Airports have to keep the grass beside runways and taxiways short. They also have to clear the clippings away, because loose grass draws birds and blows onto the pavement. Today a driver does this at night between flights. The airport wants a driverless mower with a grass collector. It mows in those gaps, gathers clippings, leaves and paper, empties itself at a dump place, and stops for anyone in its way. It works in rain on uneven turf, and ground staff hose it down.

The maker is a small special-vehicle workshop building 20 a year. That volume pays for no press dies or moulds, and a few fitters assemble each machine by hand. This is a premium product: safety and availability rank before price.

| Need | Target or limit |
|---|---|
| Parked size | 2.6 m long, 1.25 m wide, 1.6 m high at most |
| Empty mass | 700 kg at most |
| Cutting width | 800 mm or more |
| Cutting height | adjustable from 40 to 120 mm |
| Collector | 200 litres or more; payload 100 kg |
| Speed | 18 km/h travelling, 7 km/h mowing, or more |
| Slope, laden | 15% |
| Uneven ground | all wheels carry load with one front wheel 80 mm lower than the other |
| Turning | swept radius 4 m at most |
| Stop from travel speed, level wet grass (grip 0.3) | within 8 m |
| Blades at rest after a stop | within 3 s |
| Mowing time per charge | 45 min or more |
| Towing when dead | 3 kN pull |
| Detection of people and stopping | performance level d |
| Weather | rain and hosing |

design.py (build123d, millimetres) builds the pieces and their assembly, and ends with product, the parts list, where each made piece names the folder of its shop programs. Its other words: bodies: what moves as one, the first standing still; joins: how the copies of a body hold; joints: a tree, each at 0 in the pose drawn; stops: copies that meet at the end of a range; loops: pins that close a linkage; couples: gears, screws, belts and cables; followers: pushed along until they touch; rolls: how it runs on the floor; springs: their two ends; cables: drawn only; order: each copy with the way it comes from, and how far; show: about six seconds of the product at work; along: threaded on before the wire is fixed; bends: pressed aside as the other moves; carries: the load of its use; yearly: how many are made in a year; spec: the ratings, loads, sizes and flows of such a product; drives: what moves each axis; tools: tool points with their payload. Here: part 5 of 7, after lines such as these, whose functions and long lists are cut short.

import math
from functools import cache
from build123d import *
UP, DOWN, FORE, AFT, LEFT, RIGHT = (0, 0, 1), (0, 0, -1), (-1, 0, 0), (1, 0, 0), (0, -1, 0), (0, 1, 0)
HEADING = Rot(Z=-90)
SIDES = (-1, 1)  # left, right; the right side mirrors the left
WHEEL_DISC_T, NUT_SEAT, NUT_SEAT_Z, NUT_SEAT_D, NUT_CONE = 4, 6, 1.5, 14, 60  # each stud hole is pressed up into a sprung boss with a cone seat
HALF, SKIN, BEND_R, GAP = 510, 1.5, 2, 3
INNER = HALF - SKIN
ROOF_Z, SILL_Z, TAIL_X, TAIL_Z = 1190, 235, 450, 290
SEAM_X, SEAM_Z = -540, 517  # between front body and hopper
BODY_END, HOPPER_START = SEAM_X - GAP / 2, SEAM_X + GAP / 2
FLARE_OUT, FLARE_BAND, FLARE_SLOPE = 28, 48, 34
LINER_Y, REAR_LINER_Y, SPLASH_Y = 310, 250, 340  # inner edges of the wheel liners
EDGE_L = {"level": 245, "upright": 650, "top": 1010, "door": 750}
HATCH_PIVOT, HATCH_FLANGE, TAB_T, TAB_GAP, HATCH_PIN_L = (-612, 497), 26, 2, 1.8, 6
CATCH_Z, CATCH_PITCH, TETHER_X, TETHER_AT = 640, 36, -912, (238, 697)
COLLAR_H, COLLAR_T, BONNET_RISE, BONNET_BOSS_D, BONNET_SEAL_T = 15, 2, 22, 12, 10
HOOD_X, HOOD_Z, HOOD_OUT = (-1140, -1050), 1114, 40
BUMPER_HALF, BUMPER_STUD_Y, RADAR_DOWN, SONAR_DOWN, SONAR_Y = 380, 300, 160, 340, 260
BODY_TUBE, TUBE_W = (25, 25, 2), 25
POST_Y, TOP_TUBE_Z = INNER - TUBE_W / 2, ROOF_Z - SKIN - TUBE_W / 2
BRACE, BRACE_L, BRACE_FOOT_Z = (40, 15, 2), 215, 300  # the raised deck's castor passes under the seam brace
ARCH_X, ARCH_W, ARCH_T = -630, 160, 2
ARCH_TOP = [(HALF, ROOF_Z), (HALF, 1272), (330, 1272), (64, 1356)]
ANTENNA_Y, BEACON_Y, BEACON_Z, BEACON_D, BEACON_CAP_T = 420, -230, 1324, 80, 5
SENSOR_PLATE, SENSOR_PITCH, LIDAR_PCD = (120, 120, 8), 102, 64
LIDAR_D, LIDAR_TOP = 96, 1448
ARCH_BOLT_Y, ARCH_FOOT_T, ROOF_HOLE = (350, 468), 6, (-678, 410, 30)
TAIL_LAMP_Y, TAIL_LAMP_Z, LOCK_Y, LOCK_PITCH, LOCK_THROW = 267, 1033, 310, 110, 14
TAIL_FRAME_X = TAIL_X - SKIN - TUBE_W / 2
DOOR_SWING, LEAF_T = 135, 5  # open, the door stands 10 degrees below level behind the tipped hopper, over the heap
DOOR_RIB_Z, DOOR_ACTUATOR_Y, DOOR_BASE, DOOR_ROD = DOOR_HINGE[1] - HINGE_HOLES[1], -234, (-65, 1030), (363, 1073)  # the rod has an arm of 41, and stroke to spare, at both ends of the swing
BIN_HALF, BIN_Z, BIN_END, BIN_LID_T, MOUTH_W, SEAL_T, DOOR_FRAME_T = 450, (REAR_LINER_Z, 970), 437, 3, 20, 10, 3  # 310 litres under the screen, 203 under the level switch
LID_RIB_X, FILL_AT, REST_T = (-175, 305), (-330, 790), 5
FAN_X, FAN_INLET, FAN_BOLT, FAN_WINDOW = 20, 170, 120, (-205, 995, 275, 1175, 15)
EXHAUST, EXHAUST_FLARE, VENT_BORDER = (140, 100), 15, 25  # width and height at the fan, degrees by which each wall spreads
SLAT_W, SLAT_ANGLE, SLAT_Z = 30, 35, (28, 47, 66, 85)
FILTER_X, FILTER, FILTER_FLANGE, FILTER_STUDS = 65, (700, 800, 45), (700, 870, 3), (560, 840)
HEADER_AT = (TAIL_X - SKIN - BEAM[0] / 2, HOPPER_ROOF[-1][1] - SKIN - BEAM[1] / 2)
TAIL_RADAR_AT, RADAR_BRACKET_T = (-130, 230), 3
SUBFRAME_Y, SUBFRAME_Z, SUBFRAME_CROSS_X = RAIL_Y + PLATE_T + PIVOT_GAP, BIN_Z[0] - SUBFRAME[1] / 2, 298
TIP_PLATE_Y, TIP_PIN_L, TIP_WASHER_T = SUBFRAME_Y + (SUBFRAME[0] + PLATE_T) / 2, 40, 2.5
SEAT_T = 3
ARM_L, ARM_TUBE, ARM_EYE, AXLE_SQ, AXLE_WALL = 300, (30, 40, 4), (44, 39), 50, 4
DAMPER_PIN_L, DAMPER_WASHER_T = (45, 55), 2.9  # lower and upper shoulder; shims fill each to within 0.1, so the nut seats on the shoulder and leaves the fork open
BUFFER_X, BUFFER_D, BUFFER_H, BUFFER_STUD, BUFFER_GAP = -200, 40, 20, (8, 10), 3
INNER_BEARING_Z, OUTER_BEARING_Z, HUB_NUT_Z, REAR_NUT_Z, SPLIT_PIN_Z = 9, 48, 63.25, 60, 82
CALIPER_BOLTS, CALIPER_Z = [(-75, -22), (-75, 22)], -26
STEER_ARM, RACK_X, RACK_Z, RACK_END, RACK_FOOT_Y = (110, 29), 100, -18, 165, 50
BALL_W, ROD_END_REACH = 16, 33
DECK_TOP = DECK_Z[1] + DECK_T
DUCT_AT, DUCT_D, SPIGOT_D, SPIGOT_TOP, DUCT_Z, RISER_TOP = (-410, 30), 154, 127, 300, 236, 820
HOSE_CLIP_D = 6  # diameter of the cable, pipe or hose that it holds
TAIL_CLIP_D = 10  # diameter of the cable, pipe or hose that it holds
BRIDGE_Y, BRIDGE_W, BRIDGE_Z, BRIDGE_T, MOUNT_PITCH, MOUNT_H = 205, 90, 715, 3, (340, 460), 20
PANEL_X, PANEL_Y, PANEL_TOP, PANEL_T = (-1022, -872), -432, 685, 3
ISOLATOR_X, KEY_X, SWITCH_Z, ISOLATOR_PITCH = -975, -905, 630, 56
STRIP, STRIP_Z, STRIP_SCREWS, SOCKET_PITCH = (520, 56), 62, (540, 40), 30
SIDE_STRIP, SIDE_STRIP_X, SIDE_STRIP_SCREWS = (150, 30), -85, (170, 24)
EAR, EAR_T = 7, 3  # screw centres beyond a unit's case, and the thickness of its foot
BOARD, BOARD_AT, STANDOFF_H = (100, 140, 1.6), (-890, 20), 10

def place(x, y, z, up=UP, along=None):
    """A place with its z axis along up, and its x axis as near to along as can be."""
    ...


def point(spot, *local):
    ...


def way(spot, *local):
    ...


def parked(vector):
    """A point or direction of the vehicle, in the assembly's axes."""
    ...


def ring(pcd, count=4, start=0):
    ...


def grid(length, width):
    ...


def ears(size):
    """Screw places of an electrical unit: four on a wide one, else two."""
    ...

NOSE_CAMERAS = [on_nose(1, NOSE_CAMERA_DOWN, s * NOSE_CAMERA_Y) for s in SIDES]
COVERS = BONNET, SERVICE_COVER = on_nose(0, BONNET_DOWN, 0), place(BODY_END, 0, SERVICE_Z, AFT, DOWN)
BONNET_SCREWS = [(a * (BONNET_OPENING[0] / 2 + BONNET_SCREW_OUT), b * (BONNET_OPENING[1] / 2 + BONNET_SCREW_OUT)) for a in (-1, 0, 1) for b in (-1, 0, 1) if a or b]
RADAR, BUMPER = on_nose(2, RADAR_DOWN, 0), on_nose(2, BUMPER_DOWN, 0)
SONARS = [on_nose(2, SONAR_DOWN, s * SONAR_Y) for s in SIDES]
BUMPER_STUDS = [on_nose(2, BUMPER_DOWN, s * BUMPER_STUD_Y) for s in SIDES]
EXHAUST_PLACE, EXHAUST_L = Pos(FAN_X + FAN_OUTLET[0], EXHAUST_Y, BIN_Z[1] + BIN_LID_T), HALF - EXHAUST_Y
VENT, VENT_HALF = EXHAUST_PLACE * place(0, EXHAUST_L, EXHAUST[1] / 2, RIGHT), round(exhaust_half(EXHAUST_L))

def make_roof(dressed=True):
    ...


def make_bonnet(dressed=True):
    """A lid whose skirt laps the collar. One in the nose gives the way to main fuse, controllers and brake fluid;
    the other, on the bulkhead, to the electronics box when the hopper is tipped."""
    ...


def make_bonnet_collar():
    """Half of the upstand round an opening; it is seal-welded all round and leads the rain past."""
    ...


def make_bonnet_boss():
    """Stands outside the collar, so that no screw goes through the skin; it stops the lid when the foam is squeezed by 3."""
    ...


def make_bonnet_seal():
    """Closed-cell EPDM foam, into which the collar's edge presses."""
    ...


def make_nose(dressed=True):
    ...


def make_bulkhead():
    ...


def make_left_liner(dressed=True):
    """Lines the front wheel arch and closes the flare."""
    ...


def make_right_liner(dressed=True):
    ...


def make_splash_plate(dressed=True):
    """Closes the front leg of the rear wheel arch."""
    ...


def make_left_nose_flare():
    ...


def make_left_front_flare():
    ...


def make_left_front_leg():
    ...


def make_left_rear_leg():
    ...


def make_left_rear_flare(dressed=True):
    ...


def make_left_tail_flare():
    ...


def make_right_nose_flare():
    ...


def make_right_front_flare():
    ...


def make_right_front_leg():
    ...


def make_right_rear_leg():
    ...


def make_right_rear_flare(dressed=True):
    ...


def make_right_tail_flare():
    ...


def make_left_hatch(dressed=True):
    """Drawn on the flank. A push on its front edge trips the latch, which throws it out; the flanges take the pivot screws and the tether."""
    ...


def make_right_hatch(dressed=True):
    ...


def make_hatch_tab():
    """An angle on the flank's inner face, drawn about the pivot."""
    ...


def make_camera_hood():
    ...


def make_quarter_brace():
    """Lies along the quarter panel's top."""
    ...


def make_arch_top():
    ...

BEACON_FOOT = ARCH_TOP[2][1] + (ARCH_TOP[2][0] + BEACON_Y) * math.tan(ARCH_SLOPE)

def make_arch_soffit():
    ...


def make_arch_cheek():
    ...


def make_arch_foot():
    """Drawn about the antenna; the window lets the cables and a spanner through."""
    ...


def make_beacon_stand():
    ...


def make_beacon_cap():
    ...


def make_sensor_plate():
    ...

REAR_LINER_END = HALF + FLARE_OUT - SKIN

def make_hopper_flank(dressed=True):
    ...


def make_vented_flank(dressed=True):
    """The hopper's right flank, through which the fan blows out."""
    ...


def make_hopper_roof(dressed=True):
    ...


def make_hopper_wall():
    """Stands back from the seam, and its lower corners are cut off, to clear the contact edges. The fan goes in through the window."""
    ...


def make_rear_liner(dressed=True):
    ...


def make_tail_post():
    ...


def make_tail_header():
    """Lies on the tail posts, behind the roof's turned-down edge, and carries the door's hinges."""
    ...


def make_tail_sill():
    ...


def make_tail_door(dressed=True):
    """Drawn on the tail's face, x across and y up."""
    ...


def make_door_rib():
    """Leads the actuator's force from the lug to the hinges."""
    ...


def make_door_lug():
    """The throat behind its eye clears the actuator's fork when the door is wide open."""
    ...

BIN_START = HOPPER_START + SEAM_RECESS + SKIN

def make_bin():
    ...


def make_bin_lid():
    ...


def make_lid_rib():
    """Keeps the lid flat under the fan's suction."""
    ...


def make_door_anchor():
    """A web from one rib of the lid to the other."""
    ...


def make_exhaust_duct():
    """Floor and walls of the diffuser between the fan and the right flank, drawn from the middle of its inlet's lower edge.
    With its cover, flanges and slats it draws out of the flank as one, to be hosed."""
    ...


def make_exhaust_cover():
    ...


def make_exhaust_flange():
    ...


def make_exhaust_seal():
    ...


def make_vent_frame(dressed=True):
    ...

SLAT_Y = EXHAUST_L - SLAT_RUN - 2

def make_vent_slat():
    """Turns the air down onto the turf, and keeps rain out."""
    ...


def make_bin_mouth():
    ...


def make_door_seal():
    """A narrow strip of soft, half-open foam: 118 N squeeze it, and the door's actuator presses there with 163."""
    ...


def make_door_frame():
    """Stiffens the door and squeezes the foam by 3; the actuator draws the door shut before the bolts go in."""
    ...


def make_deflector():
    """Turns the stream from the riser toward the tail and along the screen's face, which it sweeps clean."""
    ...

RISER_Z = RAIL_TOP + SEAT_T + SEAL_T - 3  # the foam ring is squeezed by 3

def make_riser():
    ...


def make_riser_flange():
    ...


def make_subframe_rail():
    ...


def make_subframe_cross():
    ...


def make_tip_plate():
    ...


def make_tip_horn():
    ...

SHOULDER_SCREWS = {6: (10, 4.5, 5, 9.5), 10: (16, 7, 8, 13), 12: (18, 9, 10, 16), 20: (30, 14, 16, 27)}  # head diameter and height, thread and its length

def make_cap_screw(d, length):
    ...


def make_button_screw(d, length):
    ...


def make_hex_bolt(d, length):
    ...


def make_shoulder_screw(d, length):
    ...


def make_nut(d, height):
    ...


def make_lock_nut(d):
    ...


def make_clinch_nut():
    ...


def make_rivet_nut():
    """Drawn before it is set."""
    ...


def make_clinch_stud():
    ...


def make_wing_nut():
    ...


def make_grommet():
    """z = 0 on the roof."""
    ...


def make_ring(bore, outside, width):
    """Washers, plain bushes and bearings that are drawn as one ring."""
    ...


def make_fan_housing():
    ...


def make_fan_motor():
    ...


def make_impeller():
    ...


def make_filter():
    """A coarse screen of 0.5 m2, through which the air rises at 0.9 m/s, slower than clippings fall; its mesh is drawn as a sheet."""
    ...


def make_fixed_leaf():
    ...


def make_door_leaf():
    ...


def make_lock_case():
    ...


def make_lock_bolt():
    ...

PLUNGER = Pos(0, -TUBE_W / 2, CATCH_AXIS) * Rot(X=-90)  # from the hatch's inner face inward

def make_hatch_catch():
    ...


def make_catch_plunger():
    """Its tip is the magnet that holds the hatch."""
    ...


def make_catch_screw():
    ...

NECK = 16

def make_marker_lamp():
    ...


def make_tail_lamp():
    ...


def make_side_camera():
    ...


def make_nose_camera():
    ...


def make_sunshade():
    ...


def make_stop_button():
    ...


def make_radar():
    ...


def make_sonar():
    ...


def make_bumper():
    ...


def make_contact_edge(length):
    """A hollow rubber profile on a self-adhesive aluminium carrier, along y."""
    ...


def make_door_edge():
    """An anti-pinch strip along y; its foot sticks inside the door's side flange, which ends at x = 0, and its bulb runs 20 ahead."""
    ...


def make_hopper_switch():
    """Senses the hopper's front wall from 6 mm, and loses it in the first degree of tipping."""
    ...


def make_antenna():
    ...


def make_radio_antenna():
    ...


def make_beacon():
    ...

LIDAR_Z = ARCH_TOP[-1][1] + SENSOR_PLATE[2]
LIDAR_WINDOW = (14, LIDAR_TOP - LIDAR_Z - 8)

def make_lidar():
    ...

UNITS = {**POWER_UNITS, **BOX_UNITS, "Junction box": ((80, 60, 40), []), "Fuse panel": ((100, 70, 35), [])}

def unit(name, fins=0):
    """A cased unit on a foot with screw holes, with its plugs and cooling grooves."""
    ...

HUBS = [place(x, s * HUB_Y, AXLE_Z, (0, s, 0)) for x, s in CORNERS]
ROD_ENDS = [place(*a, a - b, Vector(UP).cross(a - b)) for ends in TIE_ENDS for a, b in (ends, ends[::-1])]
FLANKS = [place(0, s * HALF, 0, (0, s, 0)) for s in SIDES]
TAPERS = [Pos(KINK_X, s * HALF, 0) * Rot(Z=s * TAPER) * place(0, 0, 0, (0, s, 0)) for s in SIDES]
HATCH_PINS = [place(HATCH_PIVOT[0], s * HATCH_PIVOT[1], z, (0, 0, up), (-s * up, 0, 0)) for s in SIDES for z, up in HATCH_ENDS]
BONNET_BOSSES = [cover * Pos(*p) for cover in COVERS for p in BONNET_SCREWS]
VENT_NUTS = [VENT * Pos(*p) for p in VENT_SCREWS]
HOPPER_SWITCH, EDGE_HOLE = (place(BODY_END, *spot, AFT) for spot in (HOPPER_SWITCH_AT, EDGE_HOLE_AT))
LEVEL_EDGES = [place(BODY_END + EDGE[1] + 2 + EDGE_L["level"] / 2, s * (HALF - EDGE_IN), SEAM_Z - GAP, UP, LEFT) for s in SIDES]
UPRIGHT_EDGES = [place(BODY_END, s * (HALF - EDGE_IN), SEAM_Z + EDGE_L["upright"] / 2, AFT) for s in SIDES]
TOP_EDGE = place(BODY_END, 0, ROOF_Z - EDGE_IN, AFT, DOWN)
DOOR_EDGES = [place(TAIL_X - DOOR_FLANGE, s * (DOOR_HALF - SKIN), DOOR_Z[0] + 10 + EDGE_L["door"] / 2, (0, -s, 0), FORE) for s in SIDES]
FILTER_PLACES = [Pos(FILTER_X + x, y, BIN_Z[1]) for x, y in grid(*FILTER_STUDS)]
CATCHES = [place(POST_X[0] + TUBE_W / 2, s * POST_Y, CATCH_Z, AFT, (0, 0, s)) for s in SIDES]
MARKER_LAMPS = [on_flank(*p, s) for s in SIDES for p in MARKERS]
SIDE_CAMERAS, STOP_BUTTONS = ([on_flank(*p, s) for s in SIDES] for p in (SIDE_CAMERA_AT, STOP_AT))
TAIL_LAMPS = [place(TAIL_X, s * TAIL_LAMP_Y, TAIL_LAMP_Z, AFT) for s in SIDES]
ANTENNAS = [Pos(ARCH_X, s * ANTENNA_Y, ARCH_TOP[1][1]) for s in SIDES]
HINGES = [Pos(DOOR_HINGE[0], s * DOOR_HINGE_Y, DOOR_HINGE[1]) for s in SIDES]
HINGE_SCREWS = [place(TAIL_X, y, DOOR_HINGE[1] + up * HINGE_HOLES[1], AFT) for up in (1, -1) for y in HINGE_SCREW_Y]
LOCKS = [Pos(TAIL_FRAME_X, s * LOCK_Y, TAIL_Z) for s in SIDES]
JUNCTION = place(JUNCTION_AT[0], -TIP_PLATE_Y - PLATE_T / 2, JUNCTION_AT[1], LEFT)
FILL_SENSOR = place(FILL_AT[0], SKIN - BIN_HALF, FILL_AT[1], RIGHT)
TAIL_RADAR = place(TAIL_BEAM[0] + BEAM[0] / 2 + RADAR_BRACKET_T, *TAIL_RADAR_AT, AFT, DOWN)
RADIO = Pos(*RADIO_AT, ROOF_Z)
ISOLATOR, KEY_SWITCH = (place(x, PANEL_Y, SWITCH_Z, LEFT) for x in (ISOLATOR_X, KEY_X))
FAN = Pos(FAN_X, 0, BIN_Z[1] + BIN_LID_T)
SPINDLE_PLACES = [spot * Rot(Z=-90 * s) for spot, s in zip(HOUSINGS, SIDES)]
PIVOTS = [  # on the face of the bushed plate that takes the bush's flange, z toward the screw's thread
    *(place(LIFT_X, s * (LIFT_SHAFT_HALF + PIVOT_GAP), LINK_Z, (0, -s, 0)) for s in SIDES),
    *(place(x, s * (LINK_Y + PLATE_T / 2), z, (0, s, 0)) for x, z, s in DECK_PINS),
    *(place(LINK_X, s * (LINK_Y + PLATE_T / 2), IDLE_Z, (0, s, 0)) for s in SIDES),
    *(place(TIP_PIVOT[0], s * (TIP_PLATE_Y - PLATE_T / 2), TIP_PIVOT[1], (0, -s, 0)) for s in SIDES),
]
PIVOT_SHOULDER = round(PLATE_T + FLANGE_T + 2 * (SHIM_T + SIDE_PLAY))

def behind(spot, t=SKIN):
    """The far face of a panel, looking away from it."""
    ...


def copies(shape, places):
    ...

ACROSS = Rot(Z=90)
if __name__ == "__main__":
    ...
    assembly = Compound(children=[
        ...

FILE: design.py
        *copies(make_quarter_brace(), [place(BODY_END, s * (INNER - BRACE[1] / 2), SEAM_Z - GAP - BRACE[0] / 2, (0, s, 0)) for s in SIDES]),  # Quarter brace
        HEADING * make_roof(),  # Roof-1
        *copies(make_bonnet_collar(), [cover * Rot(Z=turn) for cover in COVERS for turn in (0, 180)]),  # Bonnet collar
        *copies(make_bonnet_boss(), BONNET_BOSSES),  # Bonnet boss
        *copies(make_bonnet(), [cover * Pos(0, 0, BONNET_RISE) for cover in COVERS]),  # Bonnet
        *copies(make_bonnet_seal(), [cover * Pos(0, 0, BONNET_RISE - BONNET_SEAL_T) for cover in COVERS]),  # Bonnet seal
        *copies(make_button_screw(6, 12), [spot * Pos(0, 0, BONNET_RISE + SKIN) for spot in BONNET_BOSSES]),  # Bonnet screw
        *copies(make_grommet(), [*(Pos(ROOF_HOLE[0], s * ROOF_HOLE[1], ROOF_Z) for s in SIDES), EDGE_HOLE]),  # Grommet
        HEADING * make_nose(),  # Nose-1
        HEADING * make_bulkhead(),  # Bulkhead-1
        HEADING * make_left_liner(),  # Left liner-1
        HEADING * make_right_liner(),  # Right liner-1
        *copies(make_splash_plate(), [Pos(0, s * (HALF + FLARE_OUT + SPLASH_Y) / 2, 0) for s in SIDES]),  # Splash plate
        HEADING * TAPERS[0] * make_left_nose_flare(),  # Left nose flare-1
        HEADING * TAPERS[1] * make_right_nose_flare(),  # Right nose flare-1
        HEADING * TAPERS[0] * make_left_front_flare(),  # Left front flare-1
        HEADING * TAPERS[1] * make_right_front_flare(),  # Right front flare-1
        HEADING * FLANKS[0] * make_left_front_leg(),  # Left front leg-1
        HEADING * FLANKS[1] * make_right_front_leg(),  # Right front leg-1
        HEADING * FLANKS[0] * make_left_rear_leg(),  # Left rear leg-1
        HEADING * FLANKS[1] * make_right_rear_leg(),  # Right rear leg-1
        *copies(make_camera_hood(), [place(sum(HOOD_X) / 2, s * HALF, HOOD_Z, (0, s, 0), (-s, 0, 0)) for s in SIDES]),  # Camera hood
        HEADING * FLANKS[0] * make_left_hatch(),  # Left hatch-1
        HEADING * FLANKS[1] * make_right_hatch(),  # Right hatch-1
        *copies(make_hatch_tab(), [pin * Pos(0, 0, TAB_GAP) for pin in HATCH_PINS]),  # Hatch tab
        *copies(make_ring(6.4, 12, 1.6), [pin * Pos(0, 0, 0.1) for pin in HATCH_PINS]),  # Hatch washer
        *copies(make_shoulder_screw(6, HATCH_PIN_L), [pin * Pos(0, 0, TAB_GAP + TAB_T) for pin in HATCH_PINS]),  # Hatch pin
        *copies(make_lock_nut(5), [behind(pin, HATCH_PIN_L - TAB_GAP - TAB_T) for pin in HATCH_PINS]),  # Hatch nut
        *copies(make_hatch_catch(), CATCHES),  # Hatch catch
        *copies(make_catch_plunger(), [spot * PLUNGER for spot in CATCHES]),  # Catch plunger
        *copies(make_catch_screw(), [spot * Pos(s * CATCH_PITCH / 2, 0, 14) for spot in CATCHES for s in SIDES]),  # Catch screw
        *copies(make_marker_lamp(), MARKER_LAMPS),  # Marker lamp
        *copies(make_side_camera(), SIDE_CAMERAS),  # Side camera
        *copies(make_nose_camera(), NOSE_CAMERAS),  # Nose camera
        *copies(make_sunshade(), NOSE_CAMERAS),  # Sunshade
        HEADING * BUMPER * make_bumper(),  # Bumper-1
        *copies(make_contact_edge(EDGE_L["level"]), LEVEL_EDGES),  # Level edge
        *copies(make_contact_edge(EDGE_L["upright"]), UPRIGHT_EDGES),  # Upright edge
        HEADING * TOP_EDGE * make_contact_edge(EDGE_L["top"]),  # Top edge-1
        *copies(make_door_edge(), DOOR_EDGES),  # Door edge
        HEADING * HOPPER_SWITCH * make_hopper_switch(),  # Hopper switch-1
        *copies(make_stop_button(), STOP_BUTTONS),  # Stop button
        *copies(make_radar(), [RADAR, TAIL_RADAR]),  # Radar
        HEADING * RADIO * make_radio_antenna(),  # Radio antenna-1
        HEADING * FILL_SENSOR * make_sonar(),  # Fill sensor-1
        *copies(make_sonar(), SONARS),  # Sonar
        *copies(make_tail_lamp(), TAIL_LAMPS),  # Tail lamp
        *copies(make_nut(12, 6), [behind(spot) for spot in MARKER_LAMPS + SIDE_CAMERAS + NOSE_CAMERAS + BUMPER_STUDS + TAIL_LAMPS]),  # Lamp nut
        *copies(make_nut(16, 8), [*(behind(spot) for spot in [*STOP_BUTTONS, RADAR, *SONARS]), *(behind(spot, ARCH_T) for spot in ANTENNAS), behind(RADIO), behind(TAIL_RADAR, RADAR_BRACKET_T), behind(KEY_SWITCH, PANEL_T), behind(FILL_SENSOR), behind(HOPPER_SWITCH)]),  # Sensor nut

        HEADING * Pos(ARCH_X, 0, 0) * make_arch_top(),  # Arch top-1
        HEADING * Pos(ARCH_X, 0, 0) * make_arch_soffit(),  # Arch soffit-1
        *copies(make_arch_cheek(), [Pos(ARCH_X + s * (ARCH_W - ARCH_T) / 2, 0, 0) for s in SIDES]),  # Arch cheek
        *copies(make_arch_foot(), [Pos(ARCH_X, s * ANTENNA_Y, ROOF_Z) * Rot(Z=90 - 90 * s) for s in SIDES]),  # Arch foot
        *copies(make_cap_screw(6, 10), [place(ARCH_X, s * y, ROOF_Z - SKIN - BODY_TUBE[2], DOWN) for s in SIDES for y in ARCH_BOLT_Y]),  # Arch bolt
        HEADING * Pos(ARCH_X, BEACON_Y, BEACON_FOOT) * make_beacon_stand(),  # Beacon stand-1
        HEADING * Pos(ARCH_X, BEACON_Y, BEACON_Z) * make_beacon_cap(),  # Beacon cap-1
        HEADING * place(ARCH_X, BEACON_Y, BEACON_Z, DOWN) * make_nut(12, 10),  # Beacon nut-1
        HEADING * Pos(ARCH_X, BEACON_Y, BEACON_Z + BEACON_CAP_T) * make_beacon(),  # Beacon-1
        *copies(make_antenna(), ANTENNAS),  # Antenna
        HEADING * Pos(ARCH_X, 0, ARCH_TOP[-1][1]) * make_sensor_plate(),  # Sensor plate-1
        *copies(make_clinch_nut(), [place(ARCH_X + x, y, ARCH_TOP[-1][1] - ARCH_T, DOWN) for x, y in grid(SENSOR_PITCH, SENSOR_PITCH)]),  # Sensor plate nut
        *copies(make_button_screw(5, 12), [Pos(ARCH_X + x, y, LIDAR_Z) for x, y in grid(SENSOR_PITCH, SENSOR_PITCH)]),  # Sensor plate screw
        HEADING * Pos(ARCH_X, 0, LIDAR_Z) * make_lidar(),  # Lidar-1
        HEADING * Pos(ARCH_X, 0, LIDAR_Z + LIDAR_WINDOW[0]) * make_ring(LIDAR_D - 6, LIDAR_D, LIDAR_WINDOW[1] - LIDAR_WINDOW[0]),  # Lidar window-1
        *copies(make_cap_screw(5, 16), [place(ARCH_X + x, y, ARCH_TOP[-1][1], DOWN) for x, y in ring(LIDAR_PCD)]),  # Lidar screw

        *copies(make_subframe_rail(), [Pos(BIN_START, s * SUBFRAME_Y, SUBFRAME_Z) for s in SIDES]),  # Subframe rail
        HEADING * Pos(SUBFRAME_CROSS_X, 0, SUBFRAME_Z) * ACROSS * make_subframe_cross(),  # Subframe cross-1
        HEADING * make_tip_horn(),  # Tip horn-1
        *copies(make_tip_plate(), [Pos(0, s * TIP_PLATE_Y, 0) for s in SIDES]),  # Tip plate
        HEADING * Pos(TAIL_FRAME_X, 0, TAIL_Z + TUBE_W / 2) * ACROSS * make_tail_sill(),  # Tail sill-1
        *copies(make_tail_post(), [place(TAIL_FRAME_X, s * POST_Y, TAIL_Z + TUBE_W, AFT, UP) for s in SIDES]),  # Tail post
        HEADING * Pos(HEADER_AT[0], 0, HEADER_AT[1]) * ACROSS * make_tail_header(),  # Tail header-1
        HEADING * make_bin(),  # Bin-1
        HEADING * Pos(0, 0, BIN_Z[1]) * make_bin_lid(),  # Bin lid-1
        *copies(make_lid_rib(), [Pos(x, 0, BIN_Z[1] + BIN_LID_T + TUBE_W / 2) * ACROSS for x in LID_RIB_X]),  # Lid rib
        HEADING * Pos(0, DOOR_ACTUATOR_Y, 0) * make_door_anchor(),  # Door anchor-1
        HEADING * make_bin_mouth(),  # Bin mouth-1
        HEADING * make_deflector(),  # Deflector-1
        HEADING * Pos(*DUCT_AT, RISER_Z + SEAT_T) * make_riser(),  # Riser-1
        HEADING * Pos(*DUCT_AT, RISER_Z) * make_riser_flange(),  # Riser flange-1
        HEADING * make_hopper_wall(),  # Hopper wall-1
        HEADING * Pos(0, SKIN / 2 - HALF, 0) * make_hopper_flank(),  # Hopper flank-1
        HEADING * Pos(0, HALF - SKIN / 2, 0) * make_vented_flank(),  # Vented flank-1
        HEADING * make_hopper_roof(),  # Hopper roof-1
        *copies(make_rear_liner(), [Pos(0, s * (REAR_LINER_END + REAR_LINER_Y) / 2, 0) for s in SIDES]),  # Rear liner
        HEADING * FLANKS[0] * make_left_rear_flare(),  # Left rear flare-1
        HEADING * FLANKS[1] * make_right_rear_flare(),  # Right rear flare-1
        HEADING * FLANKS[0] * make_left_tail_flare(),  # Left tail flare-1
        HEADING * FLANKS[1] * make_right_tail_flare(),  # Right tail flare-1
        HEADING * make_door_seal(),  # Door seal-1
        HEADING * place(TAIL_X, 0, 0, AFT) * make_tail_door(),  # Tail door-1
        HEADING * make_door_frame(),  # Door frame-1
        HEADING * Pos(TAIL_FRAME_X, 0, DOOR_RIB_Z) * ACROSS * make_door_rib(),  # Door rib-1
        HEADING * Pos(0, DOOR_ACTUATOR_Y, 0) * make_door_lug(),  # Door lug-1
        *copies(make_fixed_leaf(), HINGES),  # Fixed leaf
        *copies(make_door_leaf(), HINGES),  # Door leaf
        *copies(make_rivet_nut(), [spot * Pos(0, 0, -SKIN) for spot in HINGE_SCREWS]),  # Hinge nut
        *copies(make_button_screw(5, 20), [spot * Pos(0, 0, LEAF_T) for spot in HINGE_SCREWS]),  # Hinge screw
        *copies(make_lock_case(), LOCKS),  # Lock case
        *copies(make_lock_bolt(), LOCKS),  # Lock bolt
        *copies(make_cap_screw(5, 12), [spot * Pos(0, s * LOCK_PITCH / 2, BODY_TUBE[2]) for spot in LOCKS for s in SIDES]),  # Lock screw
        HEADING * JUNCTION * unit("Junction box"),  # Junction box-1
        *copies(make_button_screw(5, 12), [JUNCTION * Pos(*p, EAR_T) for p in ears(UNITS["Junction box"][0])]),  # Junction screw
        HEADING * FAN * make_fan_housing(),  # Fan housing-1
        HEADING * FAN * make_fan_motor(),  # Fan motor-1
        HEADING * FAN * make_impeller(),  # Impeller-1
        HEADING * EXHAUST_PLACE * make_exhaust_duct(),  # Exhaust duct-1
        HEADING * EXHAUST_PLACE * Pos(0, 0, EXHAUST[1] - SKIN) * make_exhaust_cover(),  # Exhaust cover-1
        HEADING * EXHAUST_PLACE * make_exhaust_flange(),  # Exhaust flange-1
        HEADING * EXHAUST_PLACE * Pos(0, -SKIN, 0) * make_exhaust_seal(),  # Exhaust seal-1
        *copies(make_vent_slat(), [EXHAUST_PLACE * Pos(0, SLAT_Y, z + SLAT_W / 2 * math.sin(math.radians(SLAT_ANGLE))) * Rot(X=-SLAT_ANGLE) for z in SLAT_Z]),  # Vent slat
        HEADING * VENT * make_vent_frame(),  # Vent frame-1
        *copies(make_clinch_nut(), [behind(spot) for spot in VENT_NUTS]),  # Vent nut
        *copies(make_button_screw(5, 8), [spot * Pos(0, 0, SKIN) for spot in VENT_NUTS]),  # Vent screw
        HEADING * Pos(FILTER_X, 0, BIN_Z[1]) * make_filter(),  # Filter-1
        *copies(make_clinch_stud(), [place(*point(spot, 0, 0, BIN_LID_T), DOWN) for spot in FILTER_PLACES]),  # Filter stud
        *copies(make_wing_nut(), [behind(spot, FILTER_FLANGE[2]) for spot in FILTER_PLACES]),  # Filter nut
        *copies(make_hex_bolt(8, 16), [place(FAN_X + x, y, BIN_Z[1], DOWN) for x, y in grid(2 * FAN_BOLT, 2 * FAN_BOLT)]),  # Fan bolt
    ])


# ---------------------------------------------------------------- what each piece is
YELLOW, BLACK = "#f0a80e paint", "black paint"
MILD, SHEET, STAINLESS = "mild steel S235", "steel DC01", "stainless steel 304"
HANDED = ["flank", "nose flare", "front flare", "front leg", "rear leg", "rear flare", "tail flare", "hatch"]


def made(material, finish, *names):
    return {name: {"folder": name.lower().replace(" ", "_"), "material": material, "finish": finish} for name in names}


def standard(designation, *names, **more):
    return {name: {"bought": designation, **more} for name in names}


def bought(designation, *parts):
    """The parts of one unit: name, material, finish, grams and threads."""
    return {name: {"bought": designation, "material": material, "finish": finish, "grams": grams, **({"threads": threads} if threads else {})} for name, material, finish, grams, *threads in parts}


def p_clip(d, name, band_grams, liner_grams):
    designation = f"P-clip {d} mm, band 12 wide, rubber-lined steel, M5"
    return {**bought(designation, (name, "zinc steel", "zinc steel", band_grams)), **standard(designation, f"{name} liner", material="rubber", finish="black rubber", grams=liner_grams, flexible=True)}


def thread(male, d, pitch, start, end):
    return {"male": male, "d": d, "pitch": pitch, "from": list(start), "to": list(end)}


def neck(d, y=0, length=NECK):
    return thread(True, d, {12: 1.75, 16: 1}[d], (0, y, 0), (0, y, -length))


def shoulder(name, d, length, grams):
    _, _, size, run = SHOULDER_SCREWS[d]
    return bought(f"socket shoulder screw {d} x {length} with M{size} thread, 12.9", (name, "alloy steel", "blackened steel", grams, thread(True, size, {5: 0.8, 8: 1.25, 10: 1.5, 16: 2}[size], (0, 0, -length), (0, 0, -length - run))))


# Every screw that goes into a tapped hole is set with threadlocker, which also seals those in the bin, the spindles and the electronics box.
# The axle clamps are tightened to 55 N m, the wheel nuts to 90 in bare cone seats, the hub nuts to 100; the spindle caps and glands are bedded in sealant, and the blades are balanced.
PIECES = {
    **made(MILD, BLACK, "Rail", "Cross member", "Outrigger", "Nose outrigger", "Drop plate", "Tail beam", "Arm hanger", "Shaft hanger", "Link hanger", "Lift lug", "Tip lug", "Cable eye",
           "Duct seat", "Duct", "Battery tray", "Bridge", "Arm eye", "Arm cross", "Damper lug", "Left skirt", "Right skirt", "Spigot", "Deck lug",
           "Lift arm", "Lift lever", "Lift link", "Subframe rail", "Subframe cross", "Tip horn", "Tip plate",
           "Battery bearer", "Bridge gusset", "Switch panel", "Radar bracket", "Rear lug", "Chute", "Baffle", "Nose ramp", "Pivot cheek"),
    **made("structural steel S355", BLACK, "Axle beam", "Yoke web", "Yoke plate", "Knuckle", "Stub axle", "Steering arm", "Caliper bracket", "Deck top", "Castor arm",
           "Arm tube", "Arm flange", "Axle clamp", "Centre block", "Centre hanger", "Axle horn"),
    **made("structural steel S355", "zinc steel", "Tow loop", "Pin flag"),
    **made("alloy steel 42CrMo4", "zinc steel", "Centre pin"),
    **made(MILD, "zinc steel", "Tie rod", "Rest shim"),
    **made("steel C45", "blackened steel", "Front hub", "Rear hub", "Spindle shaft", "Blade holder", "Cone spacer", "Bearing spacer"),
    **made("stainless steel 420", "stainless steel", "Brake disc"),
    **made("alloy steel 42CrMo4", BLACK, "Blade", "Counter blade"),
    **made("aluminium 6061-T6", "black anodised aluminium", "Spindle housing", "Spindle cap"),
    **made("aluminium 6061-T6", "aluminium", "Sensor plate", "Power plate", "Carrier plate"),
    **made("aluminium 5052-H32", "black anodised aluminium", "Electronics box", "Box lid"),
    **made(MILD, YELLOW, "Body foot", "Catch post", "Body post", "Nose post", "Cross tube", "Roof rail", "Sensor hoop", "Nose bar", "Hatch tab", "Arch foot", "Beacon stand", "Beacon cap", "Tail sill", "Tail post", "Door frame",
           "Seam brace", "Quarter brace", "Door rib", "Door lug", "Lid rib", "Door anchor", "Tail header", "Bonnet boss"),
    **made(SHEET, YELLOW, *(f"{side} {name}" for side in ("Left", "Right") for name in HANDED), "Roof", "Bonnet", "Nose", "Bulkhead", "Camera hood", "Arch top", "Arch cheek", "Hopper wall", "Hopper flank", "Hopper roof", "Tail door", "Quarter panel",
           "Vented flank", "Bonnet collar"),
    **made(SHEET, BLACK, "Left liner", "Right liner", "Splash plate", "Rear liner", "Splash wall"),
    **made(SHEET, YELLOW, "Arch soffit"),
    **made(STAINLESS, "stainless steel", "Bin", "Bin lid", "Bin mouth", "Deflector", "Riser", "Riser flange"),
    **made(STAINLESS, YELLOW, "Exhaust duct", "Exhaust cover", "Exhaust flange", "Vent frame", "Vent slat"),
    **made("foam", "black foam", "Door seal", "Duct seal", "Lid seal", "Bonnet seal", "Exhaust seal"),
    **made("rubber EPDM", "black rubber", "Rest pad"),
    **made("FR4", "green", "Control board"),
    **made(MILD, BLACK, "Cradle hanger", "Upper strut lug", "Buffer post", "Buffer seat"),
    **made("structural steel S355", BLACK, "Cradle arm", "Cradle cross", "Lower strut lug", "Bump arm", "Bump plate", "Lift shaft", "Deck rib"),

    **standard("ISO4017 M8x16", "Spindle bolt", "Blade screw", "Fan bolt", "Flag screw"),
    **standard("ISO4017 M8x30", "Castor arm bolt"),
    **standard("ISO4017 M10x25", "Blade bolt"),
    **standard("ISO4017 M12x30", "Rod end bolt"),
    **standard("ISO4017 M12x70", "Arm bolt"),
    **standard("ISO4762 M3x6", "Board screw"),
    **standard("ISO4762 M4x8", "Box unit screw"),
    **standard("ISO4762 M4x10", "Strip screw"),
    **standard("ISO4762 M4x45", "Brake screw"),
    **standard("ISO4762 M5x10", "Power unit screw"),
    **standard("ISO4762 M5x12", "Lock screw"),
    **standard("ISO4762 M5x16", "Lidar screw", "Fuse screw"),
    **standard("ISO4762 M5x30", "Cap screw"),
    **standard("ISO4762 M6x10", "Arch bolt"),
    **standard("ISO4762 M6x14", "Mount screw"),
    **standard("ISO4762 M6x16", "Disc screw"),
    **standard("ISO4762 M8x12", "Body bolt"),
    **standard("ISO4762 M8x20", "Caliper screw", "Rack bolt", "Battery bolt"),
    **standard("ISO4762 M8x25", "Power plate screw", "Tow bolt"),
    **standard("ISO4762 M10x80", "Clamp screw"),
    **standard("ISO7380 M5x8", "Vent screw", "Clip screw", finish="zinc steel"),
    **standard("ISO7380 M5x20", "Hinge screw", finish="zinc steel"),
    **standard("ISO7380 M5x12", "Sensor plate screw", "Junction screw", "Isolator screw"),
    **standard("ISO7380 M6x12", "Bonnet screw", finish="zinc steel"),
    **standard("TAPPING 3.5x19", "Catch screw"),
    **standard("ISO4762 M12x30", "Wheel stud", finish="zinc steel"),
    **standard("ISO4035 M12", "Jam nut", "Lamp nut"),
    **standard("ISO4035 M16x1", "Sensor nut"),
    **standard("ISO7040 M5", "Hatch nut", "Fuse nut"),
    **standard("ISO7040 M6", "Mount nut"),
    **standard("ISO7040 M8", "Damper nut", "Tow nut", "Castor arm nut", "Battery nut", "Power plate nut"),
    **standard("ISO7040 M10", "Actuator nut", "Tip nut"),
    **standard("ISO7040 M12", "Arm nut", "Castor nut"),
    **standard("ISO7040 M16", "Kingpin nut", "Hub nut"),
    **standard("CLINCH M5", "Lid nut", "Sensor plate nut", "Vent nut"),
    **standard("STUD M6x20", "Filter stud", finish="stainless steel"),
    **standard("DIN315 M6", "Filter nut"),
    **standard("ISO7089 M5", "Clip washer"),
    **standard("ISO7089 M12", "Tip washer"),
    **standard("ISO7089 M16", "Hub washer"),
    **standard("ISO7089 M20", "Centre washer"),
    **standard("NYLON M6", "Hatch washer"),
    **shoulder("Pivot screw", 12, PIVOT_SHOULDER, 39), **shoulder("Actuator pin", 12, 30, 52), **shoulder("Tip pin", 12, TIP_PIN_L, 61), **shoulder("Kingpin", 20, 120, 400), **shoulder("Hatch pin", 6, HATCH_PIN_L, 5),
    **shoulder("Lower damper bolt", 10, DAMPER_PIN_L[0], 43), **shoulder("Upper damper bolt", 10, DAMPER_PIN_L[1], 49),
    **bought("castle nut M16, DIN 935", ("Castle nut", "steel", "zinc steel", 39, thread(False, 16, 2, (0, 0, 0), (0, 0, 19)))),
    **standard("opened split pin ISO1234 4 x 28, in 22 mm pin, zinc-plated steel", "Split pin", material="mild steel", finish="zinc steel", grams=3, set=True),
    **bought("hardened washer 10.5 x 28 x 4, DIN 6340", ("Blade washer", "hardened steel", "blackened steel", 17)),
    **bought("heavy washer 17 x 40 x 6, DIN 7349", ("Thick washer", "steel", "zinc steel", 48)),
    **standard("shim washers 12 x 18, DIN 988; 4 mm of them are shared between the two sides of a pivot on assembly", "Pivot shim", "Head shim", material="steel", finish="zinc steel", grams=2),
    **standard("shim washers 10 x 16, DIN 988; about 3 mm of them are chosen on assembly", "Damper washer", material="steel", finish="zinc steel", grams=3),
    **bought("self-adhesive spacer washer 5.3 x 15 x 2, nylon", ("Lid washer", "nylon", "black plastic", 1)),
    **bought("blind rivet nut M5, flat head, sheet 0.5-3, steel", ("Hinge nut", "zinc steel", "zinc steel", 2, thread(False, 5, 0.8, (0, 0, -5.5), (0, 0, -12)))),
    **bought("closed wheel nut M12 with a 60 degree cone seat, 19 across flats, class 10", ("Wheel nut", "steel", "chrome", 30, thread(False, 12, 1.75, (0, 0, NUT_SEAT_Z), (0, 0, 23)))),
    **bought("knurled thumb screw M5 x 10, DIN 464", ("Lid screw", "stainless steel", "stainless steel", 16, thread(True, 5, 0.8, (0, 0, 0), (0, 0, -10)))),
    **bought("hexagon weld nut M12, DIN 929", ("Beacon nut", "steel", YELLOW, 14, thread(False, 12, 1.75, (0, 0, 0), (0, 0, 10)))),
    **bought("wave spring washer for a 47 mm bearing, 40 x 46, free 3.5, 120 N at 1", ("Preload washer", "spring steel", "blackened steel", 1)),
    **standard("push-in rubber grommet for a 30 mm hole, 30 x 24, 1.5 mm panel", "Grommet", material="rubber", finish="black rubber", grams=4, flexible=True),

    **standard("rubber grommet strip for a 3 mm panel, 205 long", "Edge trim", material="rubber", finish="black rubber", grams=3, flexible=True),
    **bought("flanged composite bush 12 x 14 x 9, flange 20", ("Pivot bush", "steel", "zinc steel", 4)),
    **standard("wrapped composite bush 20 x 23 x 25", "Kingpin bush", "Centre bush", material="steel", finish="zinc steel", grams=19),
    **bought("banded and greased kingpin thrust bearing 20 x 35 x 10", ("Thrust race", "bearing steel", "ground steel", 22), ("Thrust washer", "bearing steel", "ground steel", 16)),
    **bought("taper roller wheel bearing 30205 (25 x 52 x 16.25)", ("Inner cup", "bearing steel", "ground steel", 50), ("Inner cone", "bearing steel", "ground steel", 100)),
    **bought("taper roller wheel bearing 30204 (20 x 47 x 15.25)", ("Outer cup", "bearing steel", "ground steel", 42), ("Outer cone", "bearing steel", "ground steel", 80)),
    **bought("sealed ball bearing 6205-2RS (25 x 52 x 15)", ("Lower outer ring", "bearing steel", "ground steel", 85), ("Lower inner ring", "bearing steel", "ground steel", 45)),
    **bought("sealed ball bearing 6204-2RS (20 x 47 x 14)", ("Upper outer ring", "bearing steel", "ground steel", 72), ("Upper inner ring", "bearing steel", "ground steel", 35)),
    **bought("rotary shaft seal 35 x 52 x 7, type AS, nbr", ("Hub seal", "rubber", "black rubber", 18)),
    **bought("rotary shaft seal 30 x 55 x 7, type AS, nbr", ("Axle seal", "rubber", "black rubber", 22)),
    **bought("push-in rubber hub cap for a 47 mm bore", ("Hub cap", "rubber NBR", "black rubber", 20)),
    **bought("round-ended key 8 x 7 x 40, DIN 6885", ("Hub key", "steel C45", "steel", 17)),
    **bought("round-ended key 8 x 7 x 20, DIN 6885", ("Blade key", "steel C45", "steel", 8)),
    **bought("round-ended key 5 x 5 x 14, DIN 6885", ("Brake key", "steel C45", "steel", 3)),
    **bought("suspension bush with steel sleeve 12 x 25 x 40", ("Arm bush", "urethane rubber, 80 Shore A", "black rubber", 12), ("Arm sleeve", "steel", "zinc steel", 44)),
    **bought("sealed steering rod end, M12 stud, 12 mm ball", ("Rod end", "steel", "zinc steel", 59, thread(True, 12, 1.75, (0, 0, -54), (0, 0, -21))), ("Rod end ball", "bearing steel", "chrome", 26)),
    **bought("rubber buffer mount 25 x 20 M6, stud 18 mm and tapped hole", ("Box mount", "rubber and steel", "black rubber", 26, thread(True, 6, 1, (0, 0, 0), (0, 0, -18)), thread(False, 6, 1, (0, 0, MOUNT_H), (0, 0, MOUNT_H - 8)))),
    **bought("male-female hexagon standoff M3 x 10 + 5, 5.5 across flats, brass", ("Standoff", "brass", "brass", 2, thread(True, 3, 0.5, (0, 0, 0), (0, 0, -5)), thread(False, 3, 0.5, (0, 0, STANDOFF_H), (0, 0, STANDOFF_H - 7)))),
    **bought("brass cable gland M20 x 1.5 for an 8 to 13 mm cable, IP68", ("Motor gland", "brass", "chrome", 40, thread(True, 20, 1.5, (0, 0, 0), (0, 0, -9)))),
    **bought("sponge rubber duct cuff with wiper lip, 151 to 127", ("Duct cuff", "sponge rubber EPDM", "black rubber", 65)),
    **bought("worm-drive hose clamp 140-160, band 9 wide, DIN 3017", ("Cuff clamp", "stainless steel", "stainless steel", 40)),
    **p_clip(HOSE_CLIP_D, "Hose clip", 4.4, 0.7),
    **p_clip(TAIL_CLIP_D, "Cable clip", 5.4, 1.1),
    **bought("push-to-open magnetic latch, trips at 3 mm and 20 N, throws 12 mm, holds 60 N", ("Hatch catch", "plastic and steel", "black plastic", 30), ("Catch plunger", "plastic and magnet", "black plastic", 8)),
    **bought("heavy stop hinge 70 x 84 x 5, 3 kN, opens 135 degrees", ("Fixed leaf", "steel", YELLOW, 150), ("Door leaf", "steel", YELLOW, 115)),

    **bought("wheel with tubeless turf tyre 20 x 8-10 on a steel rim 10 x 6, 4 cone seats on 101.6", ("Rim", "steel", "white paint", 3800), ("Tyre", "rubber", "black rubber", 5600), ("Valve", "rubber", "black rubber", 12)),
    **bought("floating hydraulic brake caliper for a 160 mm disc, 28 mm piston", ("Caliper", "aluminium", "black paint", 650, *(thread(False, 8, 1.25, (*p, CALIPER_Z), (*p, CALIPER_Z + 16)) for p in CALIPER_BOLTS))),
    **bought("coil-over damper 165 mm, stroke 25, with bump rubber and stop sleeve, spring 220 N/mm, free length 125",
             ("Damper body", "steel", "black paint", 480), ("Damper rod", "steel", "chrome", 260), ("Coil spring", "spring steel", "#c0281e paint", 520), ("Bump rubber", "urethane rubber", "black rubber", 12)),
    **bought("coil-over damper 165 mm, stroke 25, with stop sleeve, spring 80 N/mm, free length 155",
             ("Front damper body", "steel", "black paint", 480), ("Front damper rod", "steel", "chrome", 260), ("Front coil spring", "spring steel", "black paint", 600)),
    **bought("urethane buffer 40 x 20, 90 Shore A, 10 kN at 3.5 mm, bonded to a steel base with a stud M8 x 10",
             ("Axle buffer", "urethane rubber", "black rubber", 50, thread(True, BUFFER_STUD[0], 1.25, (0, 0, 0), (0, 0, -BUFFER_STUD[1])))),
    **bought("transaxle with 48 V 3 kW permanent-magnet motor (20 N m, 34 N m peak, 3000 rpm top), two-stage helical reducer gearbox 14:1 of 95%, differential, 32 N m spring-applied brake with hand release and its contact, and two-channel safety encoder",
             ("Axle case", "aluminium and steel", "dark grey paint", 12500), ("Differential", "steel", "steel", 3900), ("Countershaft", "steel", "steel", 1700), ("Traction rotor", "steel and magnets", "steel", 6200),
             ("Traction stator", "steel and copper", "copper", 8800), ("Motor shell", "aluminium", "dark grey paint", 3000), ("Parking brake", "steel", "blackened steel", 3000),
             ("Half shaft", "steel", "steel", 1900, thread(True, 16, 2, (0, 0, 87), (0, 0, REAR_NUT_Z - 2))), ("Axle bearing", "bearing steel", "ground steel", 120)),
    **bought("electric rack and pinion steering gear, 48 V 400 W motor with driver, 18:1 worm reducer, absolute sensor",
             ("Rack housing", "aluminium", "aluminium", 1500, *(thread(False, 8, 1.25, (AXLE_SQ / 2, s * RACK_FOOT_Y, 0), (AXLE_SQ / 2 + 20, s * RACK_FOOT_Y, 0)) for s in SIDES)),
             ("Rack", "steel", "ground steel", 1050, *(thread(False, 12, 1.75, (RACK_X, s * RACK_END, -BALL_W / 2), (RACK_X, s * RACK_END, RACK_Z - 12)) for s in SIDES)),
             ("Steering pinion", "steel and bronze", "bronze", 700), ("Steering worm", "steel and magnets", "steel", 900), ("Steering motor", "steel and copper", "black paint", 2100), ("Gaiter", "rubber", "black rubber", 15)),
    **bought("electric linear actuator 24 V 6 A, 6000 N, 8 mm/s, stroke 50, push only, with potentiometer and end switches, IP65", ("Lift actuator", "aluminium and steel", "dark grey paint", 1500), ("Lift rod", "stainless steel", "chrome", 450)),
    **bought("electric linear actuator 24 V 9 A, 8000 N, 8 mm/s, stroke 200, with hand crank, potentiometer and end switches, IP65", ("Tip actuator", "aluminium and steel", "dark grey paint", 1900), ("Tip rod", "stainless steel", "chrome", 750)),
    **bought("electric linear actuator 24 V 4.5 A, 1500 N, 20 mm/s, stroke 250, self-locking, with hand crank, potentiometer and adjustable end switches, IP65", ("Door actuator", "aluminium and steel", "dark grey paint", 1400), ("Door rod", "stainless steel", "chrome", 530)),
    **bought("single-sided swivel castor 104 x 36, stem M12", ("Castor stem", "steel", "zinc steel", 110, thread(True, 12, 1.75, (0, 0, 0), (0, 0, 30))), ("Castor fork", "steel", "blackened steel", 230), ("Castor hub", "steel", "#b9b088 paint", 200), ("Castor tyre", "polyurethane", "black rubber", 160)),
    **bought("frameless brushless motor 48 V 1.5 kW, 4.8 N m at 3000 rpm, 110 x 40, Hall sensors", ("Blade stator", "steel and copper", "copper", 2100), ("Blade rotor", "steel and magnets", "steel", 780)),
    **bought("spring-applied brake 4 N m, 24 V 20 W, 15 mm keyed bore, 3 holes on 72, IP65", ("Spindle brake", "steel and copper", "blackened steel", 900), ("Brake rotor", "steel and friction lining", "steel", 80)),
    **bought("centrifugal fan with brushless motor 48 V 2.5 kW, 4500 rpm, 2800 Pa",
             ("Fan housing", "steel", "grey paint", 5200, *(thread(False, 8, 1.25, (*p, 0), (*p, 20)) for p in grid(2 * FAN_BOLT, 2 * FAN_BOLT))), ("Fan motor", "aluminium, steel and copper", "black paint", 4800), ("Impeller", "aluminium and steel", "aluminium", 2900)),
    **bought("mesh filter panel 700 x 800 x 45: 3 mm stainless mesh, 64% open, in an aluminium frame with gasketed flange", ("Filter", "aluminium and stainless steel", "stainless steel", 2600)),
    **bought("electric drop bolt lock 24 V 12 W, solenoid, throw 14, locked without current, with bolt contact and hand release", ("Lock case", "stainless steel", BLACK, 480, *(thread(False, 5, 0.8, (0, s * LOCK_PITCH / 2, 0), (0, s * LOCK_PITCH / 2, -14)) for s in SIDES)), ("Lock bolt", "stainless steel", "stainless steel", 24)),

    **bought("lithium iron phosphate battery 51.2 V 200 Ah, IP67, with protection board, thermistors and charging socket", ("Battery", "steel case", "dark grey paint", 95000)),
    **bought("shrouded fuse holder with a slow 250 A 80 V fuse (500 A for 60 s)", ("Main fuse", "plastic and copper", "black plastic", 180)),
    **bought("lockable panel-mount battery isolator switch 60 V 300 A with a 20 A fused tap, IP67",
             ("Isolator", "plastic and copper", "#c0281e plastic", 380, *(thread(False, 5, 0.8, (s * ISOLATOR_PITCH / 2, 0, -PANEL_T), (s * ISOLATOR_PITCH / 2, 0, -PANEL_T - 12)) for s in SIDES))),
    **bought("two-pole key switch off, on, reset (springs back), M16 neck, 60 V 2 A, IP67", ("Key switch", "brass", "chrome", 45, neck(16))),
    **bought("sealed contactor 250 A (500 A for 60 s), shrouded terminals, 24 V coil, with precharge", ("Contactor", "plastic and copper", "black plastic", 430)),
    **bought("shrouded distribution block 60 V 250 A (500 A for 60 s), two poles, 4 ways fused at 50, 50, 80 and 20 A", ("Distribution block", "plastic and copper", "black plastic", 700)),
    **bought("electro-hydraulic brake pump 24 V 150 W, 80 bar, two circuits, CAN, with accumulator, pressure switch, hand release and two 12 W valves that apply both circuits without current",
             ("Brake pump", "aluminium", "aluminium", 3700)),
    **bought("traction motor controller 48 V 150 A, CAN, with safe-off input", ("Traction controller", "aluminium", "aluminium", 2700)),
    **bought("DC-DC converter 48 V to 24 V, 720 W, fused, with enable input, IP67", ("Converter", "aluminium", "aluminium", 1100)),
    **bought("brushless motor controller 48 V 70 A, 120 A peak, CAN, with electric braking and safe-off input", ("Motor controller", "aluminium", "black anodised aluminium", 850)),
    **bought("fanless autonomy computer with graphics module, 24 V 60 W", ("Computer", "aluminium", "black anodised aluminium", 1900)),
    **bought("5G router with dual-antenna RTK receiver and radio stop, 24 V 10 W", ("Router", "aluminium", "grey paint", 400)),
    **bought("Ethernet switch, 8 ports, 24 V 5 W", ("Ethernet switch", "steel", "blue paint", 300)),
    **bought("configurable two-channel safety relay, PL e, 32 inputs, encoder input for safe speed and direction, 16 outputs of 2 A, CAN, 24 V", ("Safety relay", "plastic", "yellow plastic", 520)),
    **bought("fuse panel 24 V 30 A, 7 ways fused at 2 to 15 A, with snap-on cover, IP67", ("Fuse panel", "plastic and copper", "black plastic", 220)),
    **bought("inertial measuring unit 24 V 1 W, CAN", ("Inertial unit", "aluminium", "orange paint", 70)),
    **bought("three-channel DC motor driver 24 V 15 A, CAN, with current limit and a safe-off input for each direction", ("Actuator driver", "aluminium", "black anodised aluminium", 240)),
    **bought("sealed feed-through with 34 keyed sockets, wired straight through: 25 M12 of 4 A, 3 M12 of 16 A, 4 coaxial, M23 of 4 x 30 A and 4 x 9 A, M23 of 19 poles", ("Socket strip", "aluminium and plastic", "black plastic", 1000, *(thread(False, 4, 0.7, (*p, 0), (*p, 8)) for p in grid(*STRIP_SCREWS)))),
    **bought("sealed feed-through with 5 keyed M12 sockets of 2 A, wired straight through", ("Side strip", "aluminium and plastic", "black plastic", 200, *(thread(False, 4, 0.7, (*p, 0), (*p, 8)) for p in grid(*SIDE_STRIP_SCREWS)))),
    **bought("passive junction box, 8 keyed sockets, IP67", ("Junction box", "plastic", "grey plastic", 180)),
    **bought("32-beam lidar 24 V 10 W, Ethernet", ("Lidar", "aluminium", "aluminium", 760, *(thread(False, 5, 0.8, (*p, 0), (*p, 10)) for p in ring(LIDAR_PCD))), ("Lidar window", "PC", "black plastic", 70)),
    **bought("multi-band satellite antenna 154 mm", ("Antenna", "plastic", "white plastic", 380, neck(16))),
    **bought("low-profile 5G and 433 MHz antenna 64 mm, two leads", ("Radio antenna", "plastic", "white plastic", 90, neck(16))),
    **bought("amber LED beacon 24 V 6 W", ("Beacon", "PC", "#f07818 plastic", 150, neck(12))),
    **bought("amber LED side marker lamp 24 V 1 W", ("Marker lamp", "PC", "#e8681a plastic", 50, neck(12))),
    **bought("reversing lamp with camera 24 V 3 W", ("Tail lamp", "PC", "white plastic", 70, neck(12))),
    **bought("fisheye camera 24 V 2 W, IP67", ("Side camera", "aluminium", "black plastic", 60, neck(12))),
    **bought("forward camera with sunshade 24 V 3 W, IP67", ("Nose camera", "aluminium", "aluminium", 220, neck(12)), ("Sunshade", "plastic", "black plastic", 30)),
    **bought("safety radar, PL d, 120 x 30 degrees, 9 m, four fields chosen by safe inputs, two safe outputs, 24 V 5 W, CAN", ("Radar", "plastic", "black plastic", 260, neck(16))),
    **bought("ultrasonic sensor 24 V 1 W", ("Sonar", "plastic", "black plastic", 20, neck(16))),
    **bought("capacitive level switch 24 V 1 W, IP67", ("Fill sensor", "plastic", "grey plastic", 25, neck(16))),
    **bought("safety contact edge 760 mm on its carrier, 2 NC", ("Bumper", "aluminium and EPDM", "black plastic", 700, *(neck(12, s * BUMPER_STUD_Y) for s in SIDES))),
    **bought("safety contact edge 15 x 25 x 245, self-adhesive, trips at 40 N, 12 mm overtravel, IP65", ("Level edge", "aluminium and EPDM", "black plastic", 70)),
    **bought("safety contact edge 15 x 25 x 650, self-adhesive, trips at 40 N, 12 mm overtravel, IP65", ("Upright edge", "aluminium and EPDM", "black plastic", 180)),
    **bought("safety contact edge 15 x 25 x 1010, self-adhesive, trips at 40 N, 12 mm overtravel, IP65", ("Top edge", "aluminium and EPDM", "black plastic", 280)),
    **bought("anti-pinch contact edge 7 x 35 x 750, self-adhesive, trips at 20 N, 10 mm overtravel, IP65", ("Door edge", "aluminium and EPDM", "black plastic", 125)),
    **bought("inductive safety sensor, PL d, range 10 mm, two safe outputs, 24 V 1 W, IP67", ("Hopper switch", "plastic", "yellow plastic", 60, neck(16))),
    **bought("outdoor emergency stop button, 30 mm mushroom, M16 neck, 2 NC, 24 V, IP67", ("Stop button", "plastic", "#c0281e plastic", 25, neck(16))),
}


# ---------------------------------------------------------------- order of assembly
GROUPS = {}
HANDS = {1: ("Left", LEFT, RIGHT), 2: ("Right", RIGHT, LEFT)}  # name, outward, inward
BLADES, HOPPER_FLANKS = {1: "Blade-1", 2: "Counter blade-1"}, {1: "Hopper flank-1", 2: "Vented flank-1"}


def some(piece, *numbers):
    return [f"{piece}-{k}" for k in numbers]


def every(piece, count, k=1):
    """The k-th set of count copies."""
    return some(piece, *range(count * (k - 1) + 1, count * k + 1))


def each(k, *pieces):
    return [f"{piece}-{k}" for piece in pieces]


def put(names, side=UP, travel=100, **more):
    return {"put": names, "from": parked(side), "travel": travel, **more}


def lead(names, *path):
    """A way in of several moves, from the place outward."""
    return {"put": names, "path": [parked(move) for move in path]}


def fit(piece, spots, travel, first=1):
    """A step for each copy, along the z axis of its place; with a negative travel it comes from behind."""
    return [put(some(piece, k), way(spot, 0, 0, math.copysign(1, travel)), abs(travel)) for k, spot in enumerate(spots, first)]


def from_within(piece, spots):
    """Nuts behind the body's panels come up through its open floor."""
    return [lead(some(piece, k), way(spot, 0, 0, -45), (0, -point(spot, 0, 0, -45)[1], 0), (0, 0, -ROOF_Z)) for k, spot in enumerate(spots, 1)]


def group(name, *steps):
    GROUPS[name] = list(steps)
    return [f"@{name}"]


def inside(*names):
    """The copies in these groups."""
    return [c for name in names for step in GROUPS[name] for item in step["put"] for c in (inside(item[1:]) if item[0] == "@" else [item])]


def hand(k):
    return HANDS[2 - k % 2]


def swing_frame():
    """Welded in a jig that holds the flanges as the transaxle's seats do; the eyes are then reamed in line, and the bushes go in last."""
    return group("swing frame", put(["Arm cross-1"]), put(every("Arm tube", 2)), put(every("Arm eye", 2), FORE, 30), put(every("Arm flange", 2), AFT, 30), put(every("Damper lug", 4)),
                 *(put(each(k, "Arm bush", "Arm sleeve"), HANDS[k][1], 50) for k in HANDS))


def swing_arm(k):
    _, out, inward = hand(k)
    return [put(each(k, "Axle clamp"), DOWN, 150), put(every("Clamp screw", 2, k), FORE, 85), put(each(k, "Damper body", "Damper rod", "Bump rubber", "Coil spring"), UP, 150),
            put(each(k, "Lower damper bolt"), out, 60), put(each(k, "Damper washer"), inward, 20), put(each(k, "Damper nut"), inward, 20)]


def cradle():
    """Welded in a jig; the eyes and the centre hangers are then reamed in line, and the bushes go in last."""
    return group("cradle", put(["Cradle cross-1"]), put(every("Cradle arm", 2)), put([*every("Arm eye", 2, 2), *every("Axle horn", 2), *every("Lower strut lug", 2)], DOWN), put(every("Centre hanger", 2), DOWN),
                 *(put(each(k + 2, "Arm bush", "Arm sleeve"), HANDS[k][1], 50) for k in HANDS))


def wheel_end(k):
    _, out, inward = hand(k)
    if k < 3:
        seat = [put(each(k, "Front hub")), put(each(k, "Inner cup", "Inner cone"), inward, 40), put(each(k, "Hub seal"), inward, 20), put(each(k, "Cone spacer"), out, 60), put(each(k, "Outer cup", "Outer cone"), out, 40)]
        nut = [put(each(k, "Hub washer"), out, 35), put(each(k, "Castle nut"), out, 30), put(each(k, "Split pin"), way(HUBS[k - 1], *LEFT), 40)]
    else:
        seat, nut = [put(each(k - 2, "Rear hub"))], [put(each(k - 2, "Thick washer"), out, 35), put(each(k - 2, "Hub nut"), out, 30)]
    hub = group(f"hub {k}", *seat, put(every("Wheel stud", 4, k), inward, 70), put(each(k, "Brake disc"), inward, 20), put(every("Disc screw", 4, k), inward, 25))
    return [put(hub, out, 110), *nut, put(each(k, "Hub cap"), out, 30), put(each(k, "Caliper"), FORE, 60), put(every("Caliper screw", 2, k), inward, 25)]


def knuckle(k):
    _, out, _ = hand(k)
    welded = group(f"knuckle {k}", put(each(k, "Knuckle")), put(each(k, "Stub axle"), out, 20), put(each(k, "Steering arm"), AFT, 20), put(each(k, "Caliper bracket"), FORE, 20),
                   put(some("Kingpin bush", 2 * k - 1), DOWN, 30), put(some("Kingpin bush", 2 * k), UP, 30), put(each(k, "Thrust race", "Thrust washer"), UP, 20))
    return [put(welded, out, 80), put(each(k, "Kingpin"), UP, 160), put(each(k, "Kingpin nut"), DOWN, 35), *wheel_end(k)]


def tie_rod(k):
    steps = [put(each(k, "Tie rod"))]
    for j in (2 * k - 1, 2 * k):
        end = group(f"rod end {j}", put(each(j, "Rod end", "Rod end ball")), *fit("Jam nut", [ROD_ENDS[j - 1]], -30, j))
        steps.append(put(end, way(ROD_ENDS[j - 1], *UP), 30))
    return [put(group(f"tie rod {k}", *steps), UP, 120), put(every("Rod end bolt", 2, k), UP, 40)]


def arm_bolts(k):
    _, out, inward = hand(k)
    return [put(each(k, "Arm bolt", "Upper damper bolt"), out, 75), put(each(k + 2, "Damper washer"), inward, 20), lead([f"Arm nut-{k}", f"Damper nut-{k + 2}"], (0, 30 * inward[1], 0), (-30, 0, 0), (0, 0, -400))]


def pivots(*numbers, over_deck=False):
    """The shims slide into the gap, then the screw goes through with more shims under its head. The deck's own come in from the nose, just over its top."""
    steps = []
    for k in numbers:
        spot = PIVOTS[k - 1]
        screw = group(f"pivot screw {k}", put(each(k, "Pivot screw")), put(each(k, "Head shim"), way(spot, *UP), 35))
        onward = lambda rise: [(0, 0, DECK_TOP + 30 - spot.position.Z - rise), (-1500, 0, 0)] * over_deck
        steps += [lead(each(k, "Pivot shim"), *([(0, 0, 30), way(spot, 0, 0, -40), *onward(30)] if over_deck else [(0, 0, -30)])), lead(screw, way(spot, 0, 0, -36), *onward(0))]
    return steps


def tip_pin(k):
    _, out, inward = hand(k)
    return [put(each(k + 8, "Pivot shim", "Head shim"), DOWN, 35), put(each(k, "Tip pin"), out, 58),
            *(lead(each(k, piece), tuple(25 * Vector(inward)), (8, 0, 0), (0, 0, -200)) for piece in ("Tip washer", "Tip nut"))]


def collar(k):
    out = way(COVERS[k - 1], *UP)
    return [put([f"Bonnet collar-{2 * k - 1}"], out, 25), put([f"Bonnet collar-{2 * k}", *every("Bonnet boss", len(BONNET_SCREWS), k)], out, 25)]


def bonnet(k):
    out = way(COVERS[k - 1], *UP)
    return [put(group(f"bonnet {k}", put(each(k, "Bonnet")), put(each(k, "Bonnet seal"), way(COVERS[k - 1], *DOWN), 30)), out, 25), put(every("Bonnet screw", len(BONNET_SCREWS), k), out, 25)]


def spindle(k):
    shaft = group(f"spindle shaft {k}", put(each(k, "Spindle shaft")), put(each(k, "Blade rotor"), UP, 125), put(each(k, "Upper outer ring", "Upper inner ring"), UP, 55))
    motor = group(f"spindle {k}", put(each(k, "Spindle housing")), put(each(k, "Lower outer ring", "Lower inner ring"), UP, 135), put(each(k, "Blade stator"), UP, 95), put(shaft, UP, 175),
                  put(each(k, "Preload washer"), UP, 45), put(each(k, "Spindle cap"), UP, 55), put(every("Cap screw", 4, k), UP, 35), put(each(k, "Motor gland"), FORE, 20),
                  put(each(k, "Brake key"), way(SPINDLE_PLACES[k - 1], *AFT), 20), put(each(k, "Spindle brake", "Brake rotor"), UP, 30), put(every("Brake screw", 3, k), UP, 50))
    return [put(motor, UP, 250), put(every("Spindle bolt", 4, k), DOWN, 100), put(each(k, "Bearing spacer"), DOWN, 80), put(each(k, "Blade key"), way(SPINDLE_PLACES[k - 1], *AFT), 20), put(each(k, "Blade holder"), DOWN, 80),
            put([BLADES[k]], DOWN, 50), put(each(k, "Blade washer"), DOWN, 50), put([f"Blade bolt-{k}", *every("Blade screw", 2, k)], DOWN, 50)]


def flank_pieces(k):
    side, out, inward = HANDS[k]
    return [put(each(k, "Seam brace", "Quarter brace"), AFT, 60), put(each(k, "Quarter panel"), out, 30), put([f"{side} liner-1", f"Splash plate-{k}", f"Camera hood-{k}"], out, 350), put(each(1, f"{side} nose flare", f"{side} front leg", f"{side} rear leg"), out, 60),
            put(each(1, f"{side} front flare"), out, 60), put(every("Hatch tab", 2, k), inward, 30)]


def hatch(k):
    side, out, inward = HANDS[k]
    pins = HATCH_PINS[2 * k - 2:2 * k]
    return [put(each(k, "Hatch catch", "Catch plunger"), AFT, 30), put(every("Catch screw", 2, k), AFT, 25), put(each(1, f"{side} hatch"), out, 60), put(every("Hatch washer", 2, k), inward, 40),
            *fit("Hatch pin", pins, 25, 2 * k - 1), *fit("Hatch nut", pins, -15, 2 * k - 1)]


def units(table):
    return [f"{name}-{k + 1}" for name, (_, places) in table.items() for k in range(len(places))]


TRANSAXLE = [*each(1, "Axle case", "Differential", "Countershaft", "Traction rotor", "Traction stator", "Motor shell", "Parking brake"), *(c for k in HANDS for c in each(k, "Half shaft", "Axle bearing"))]
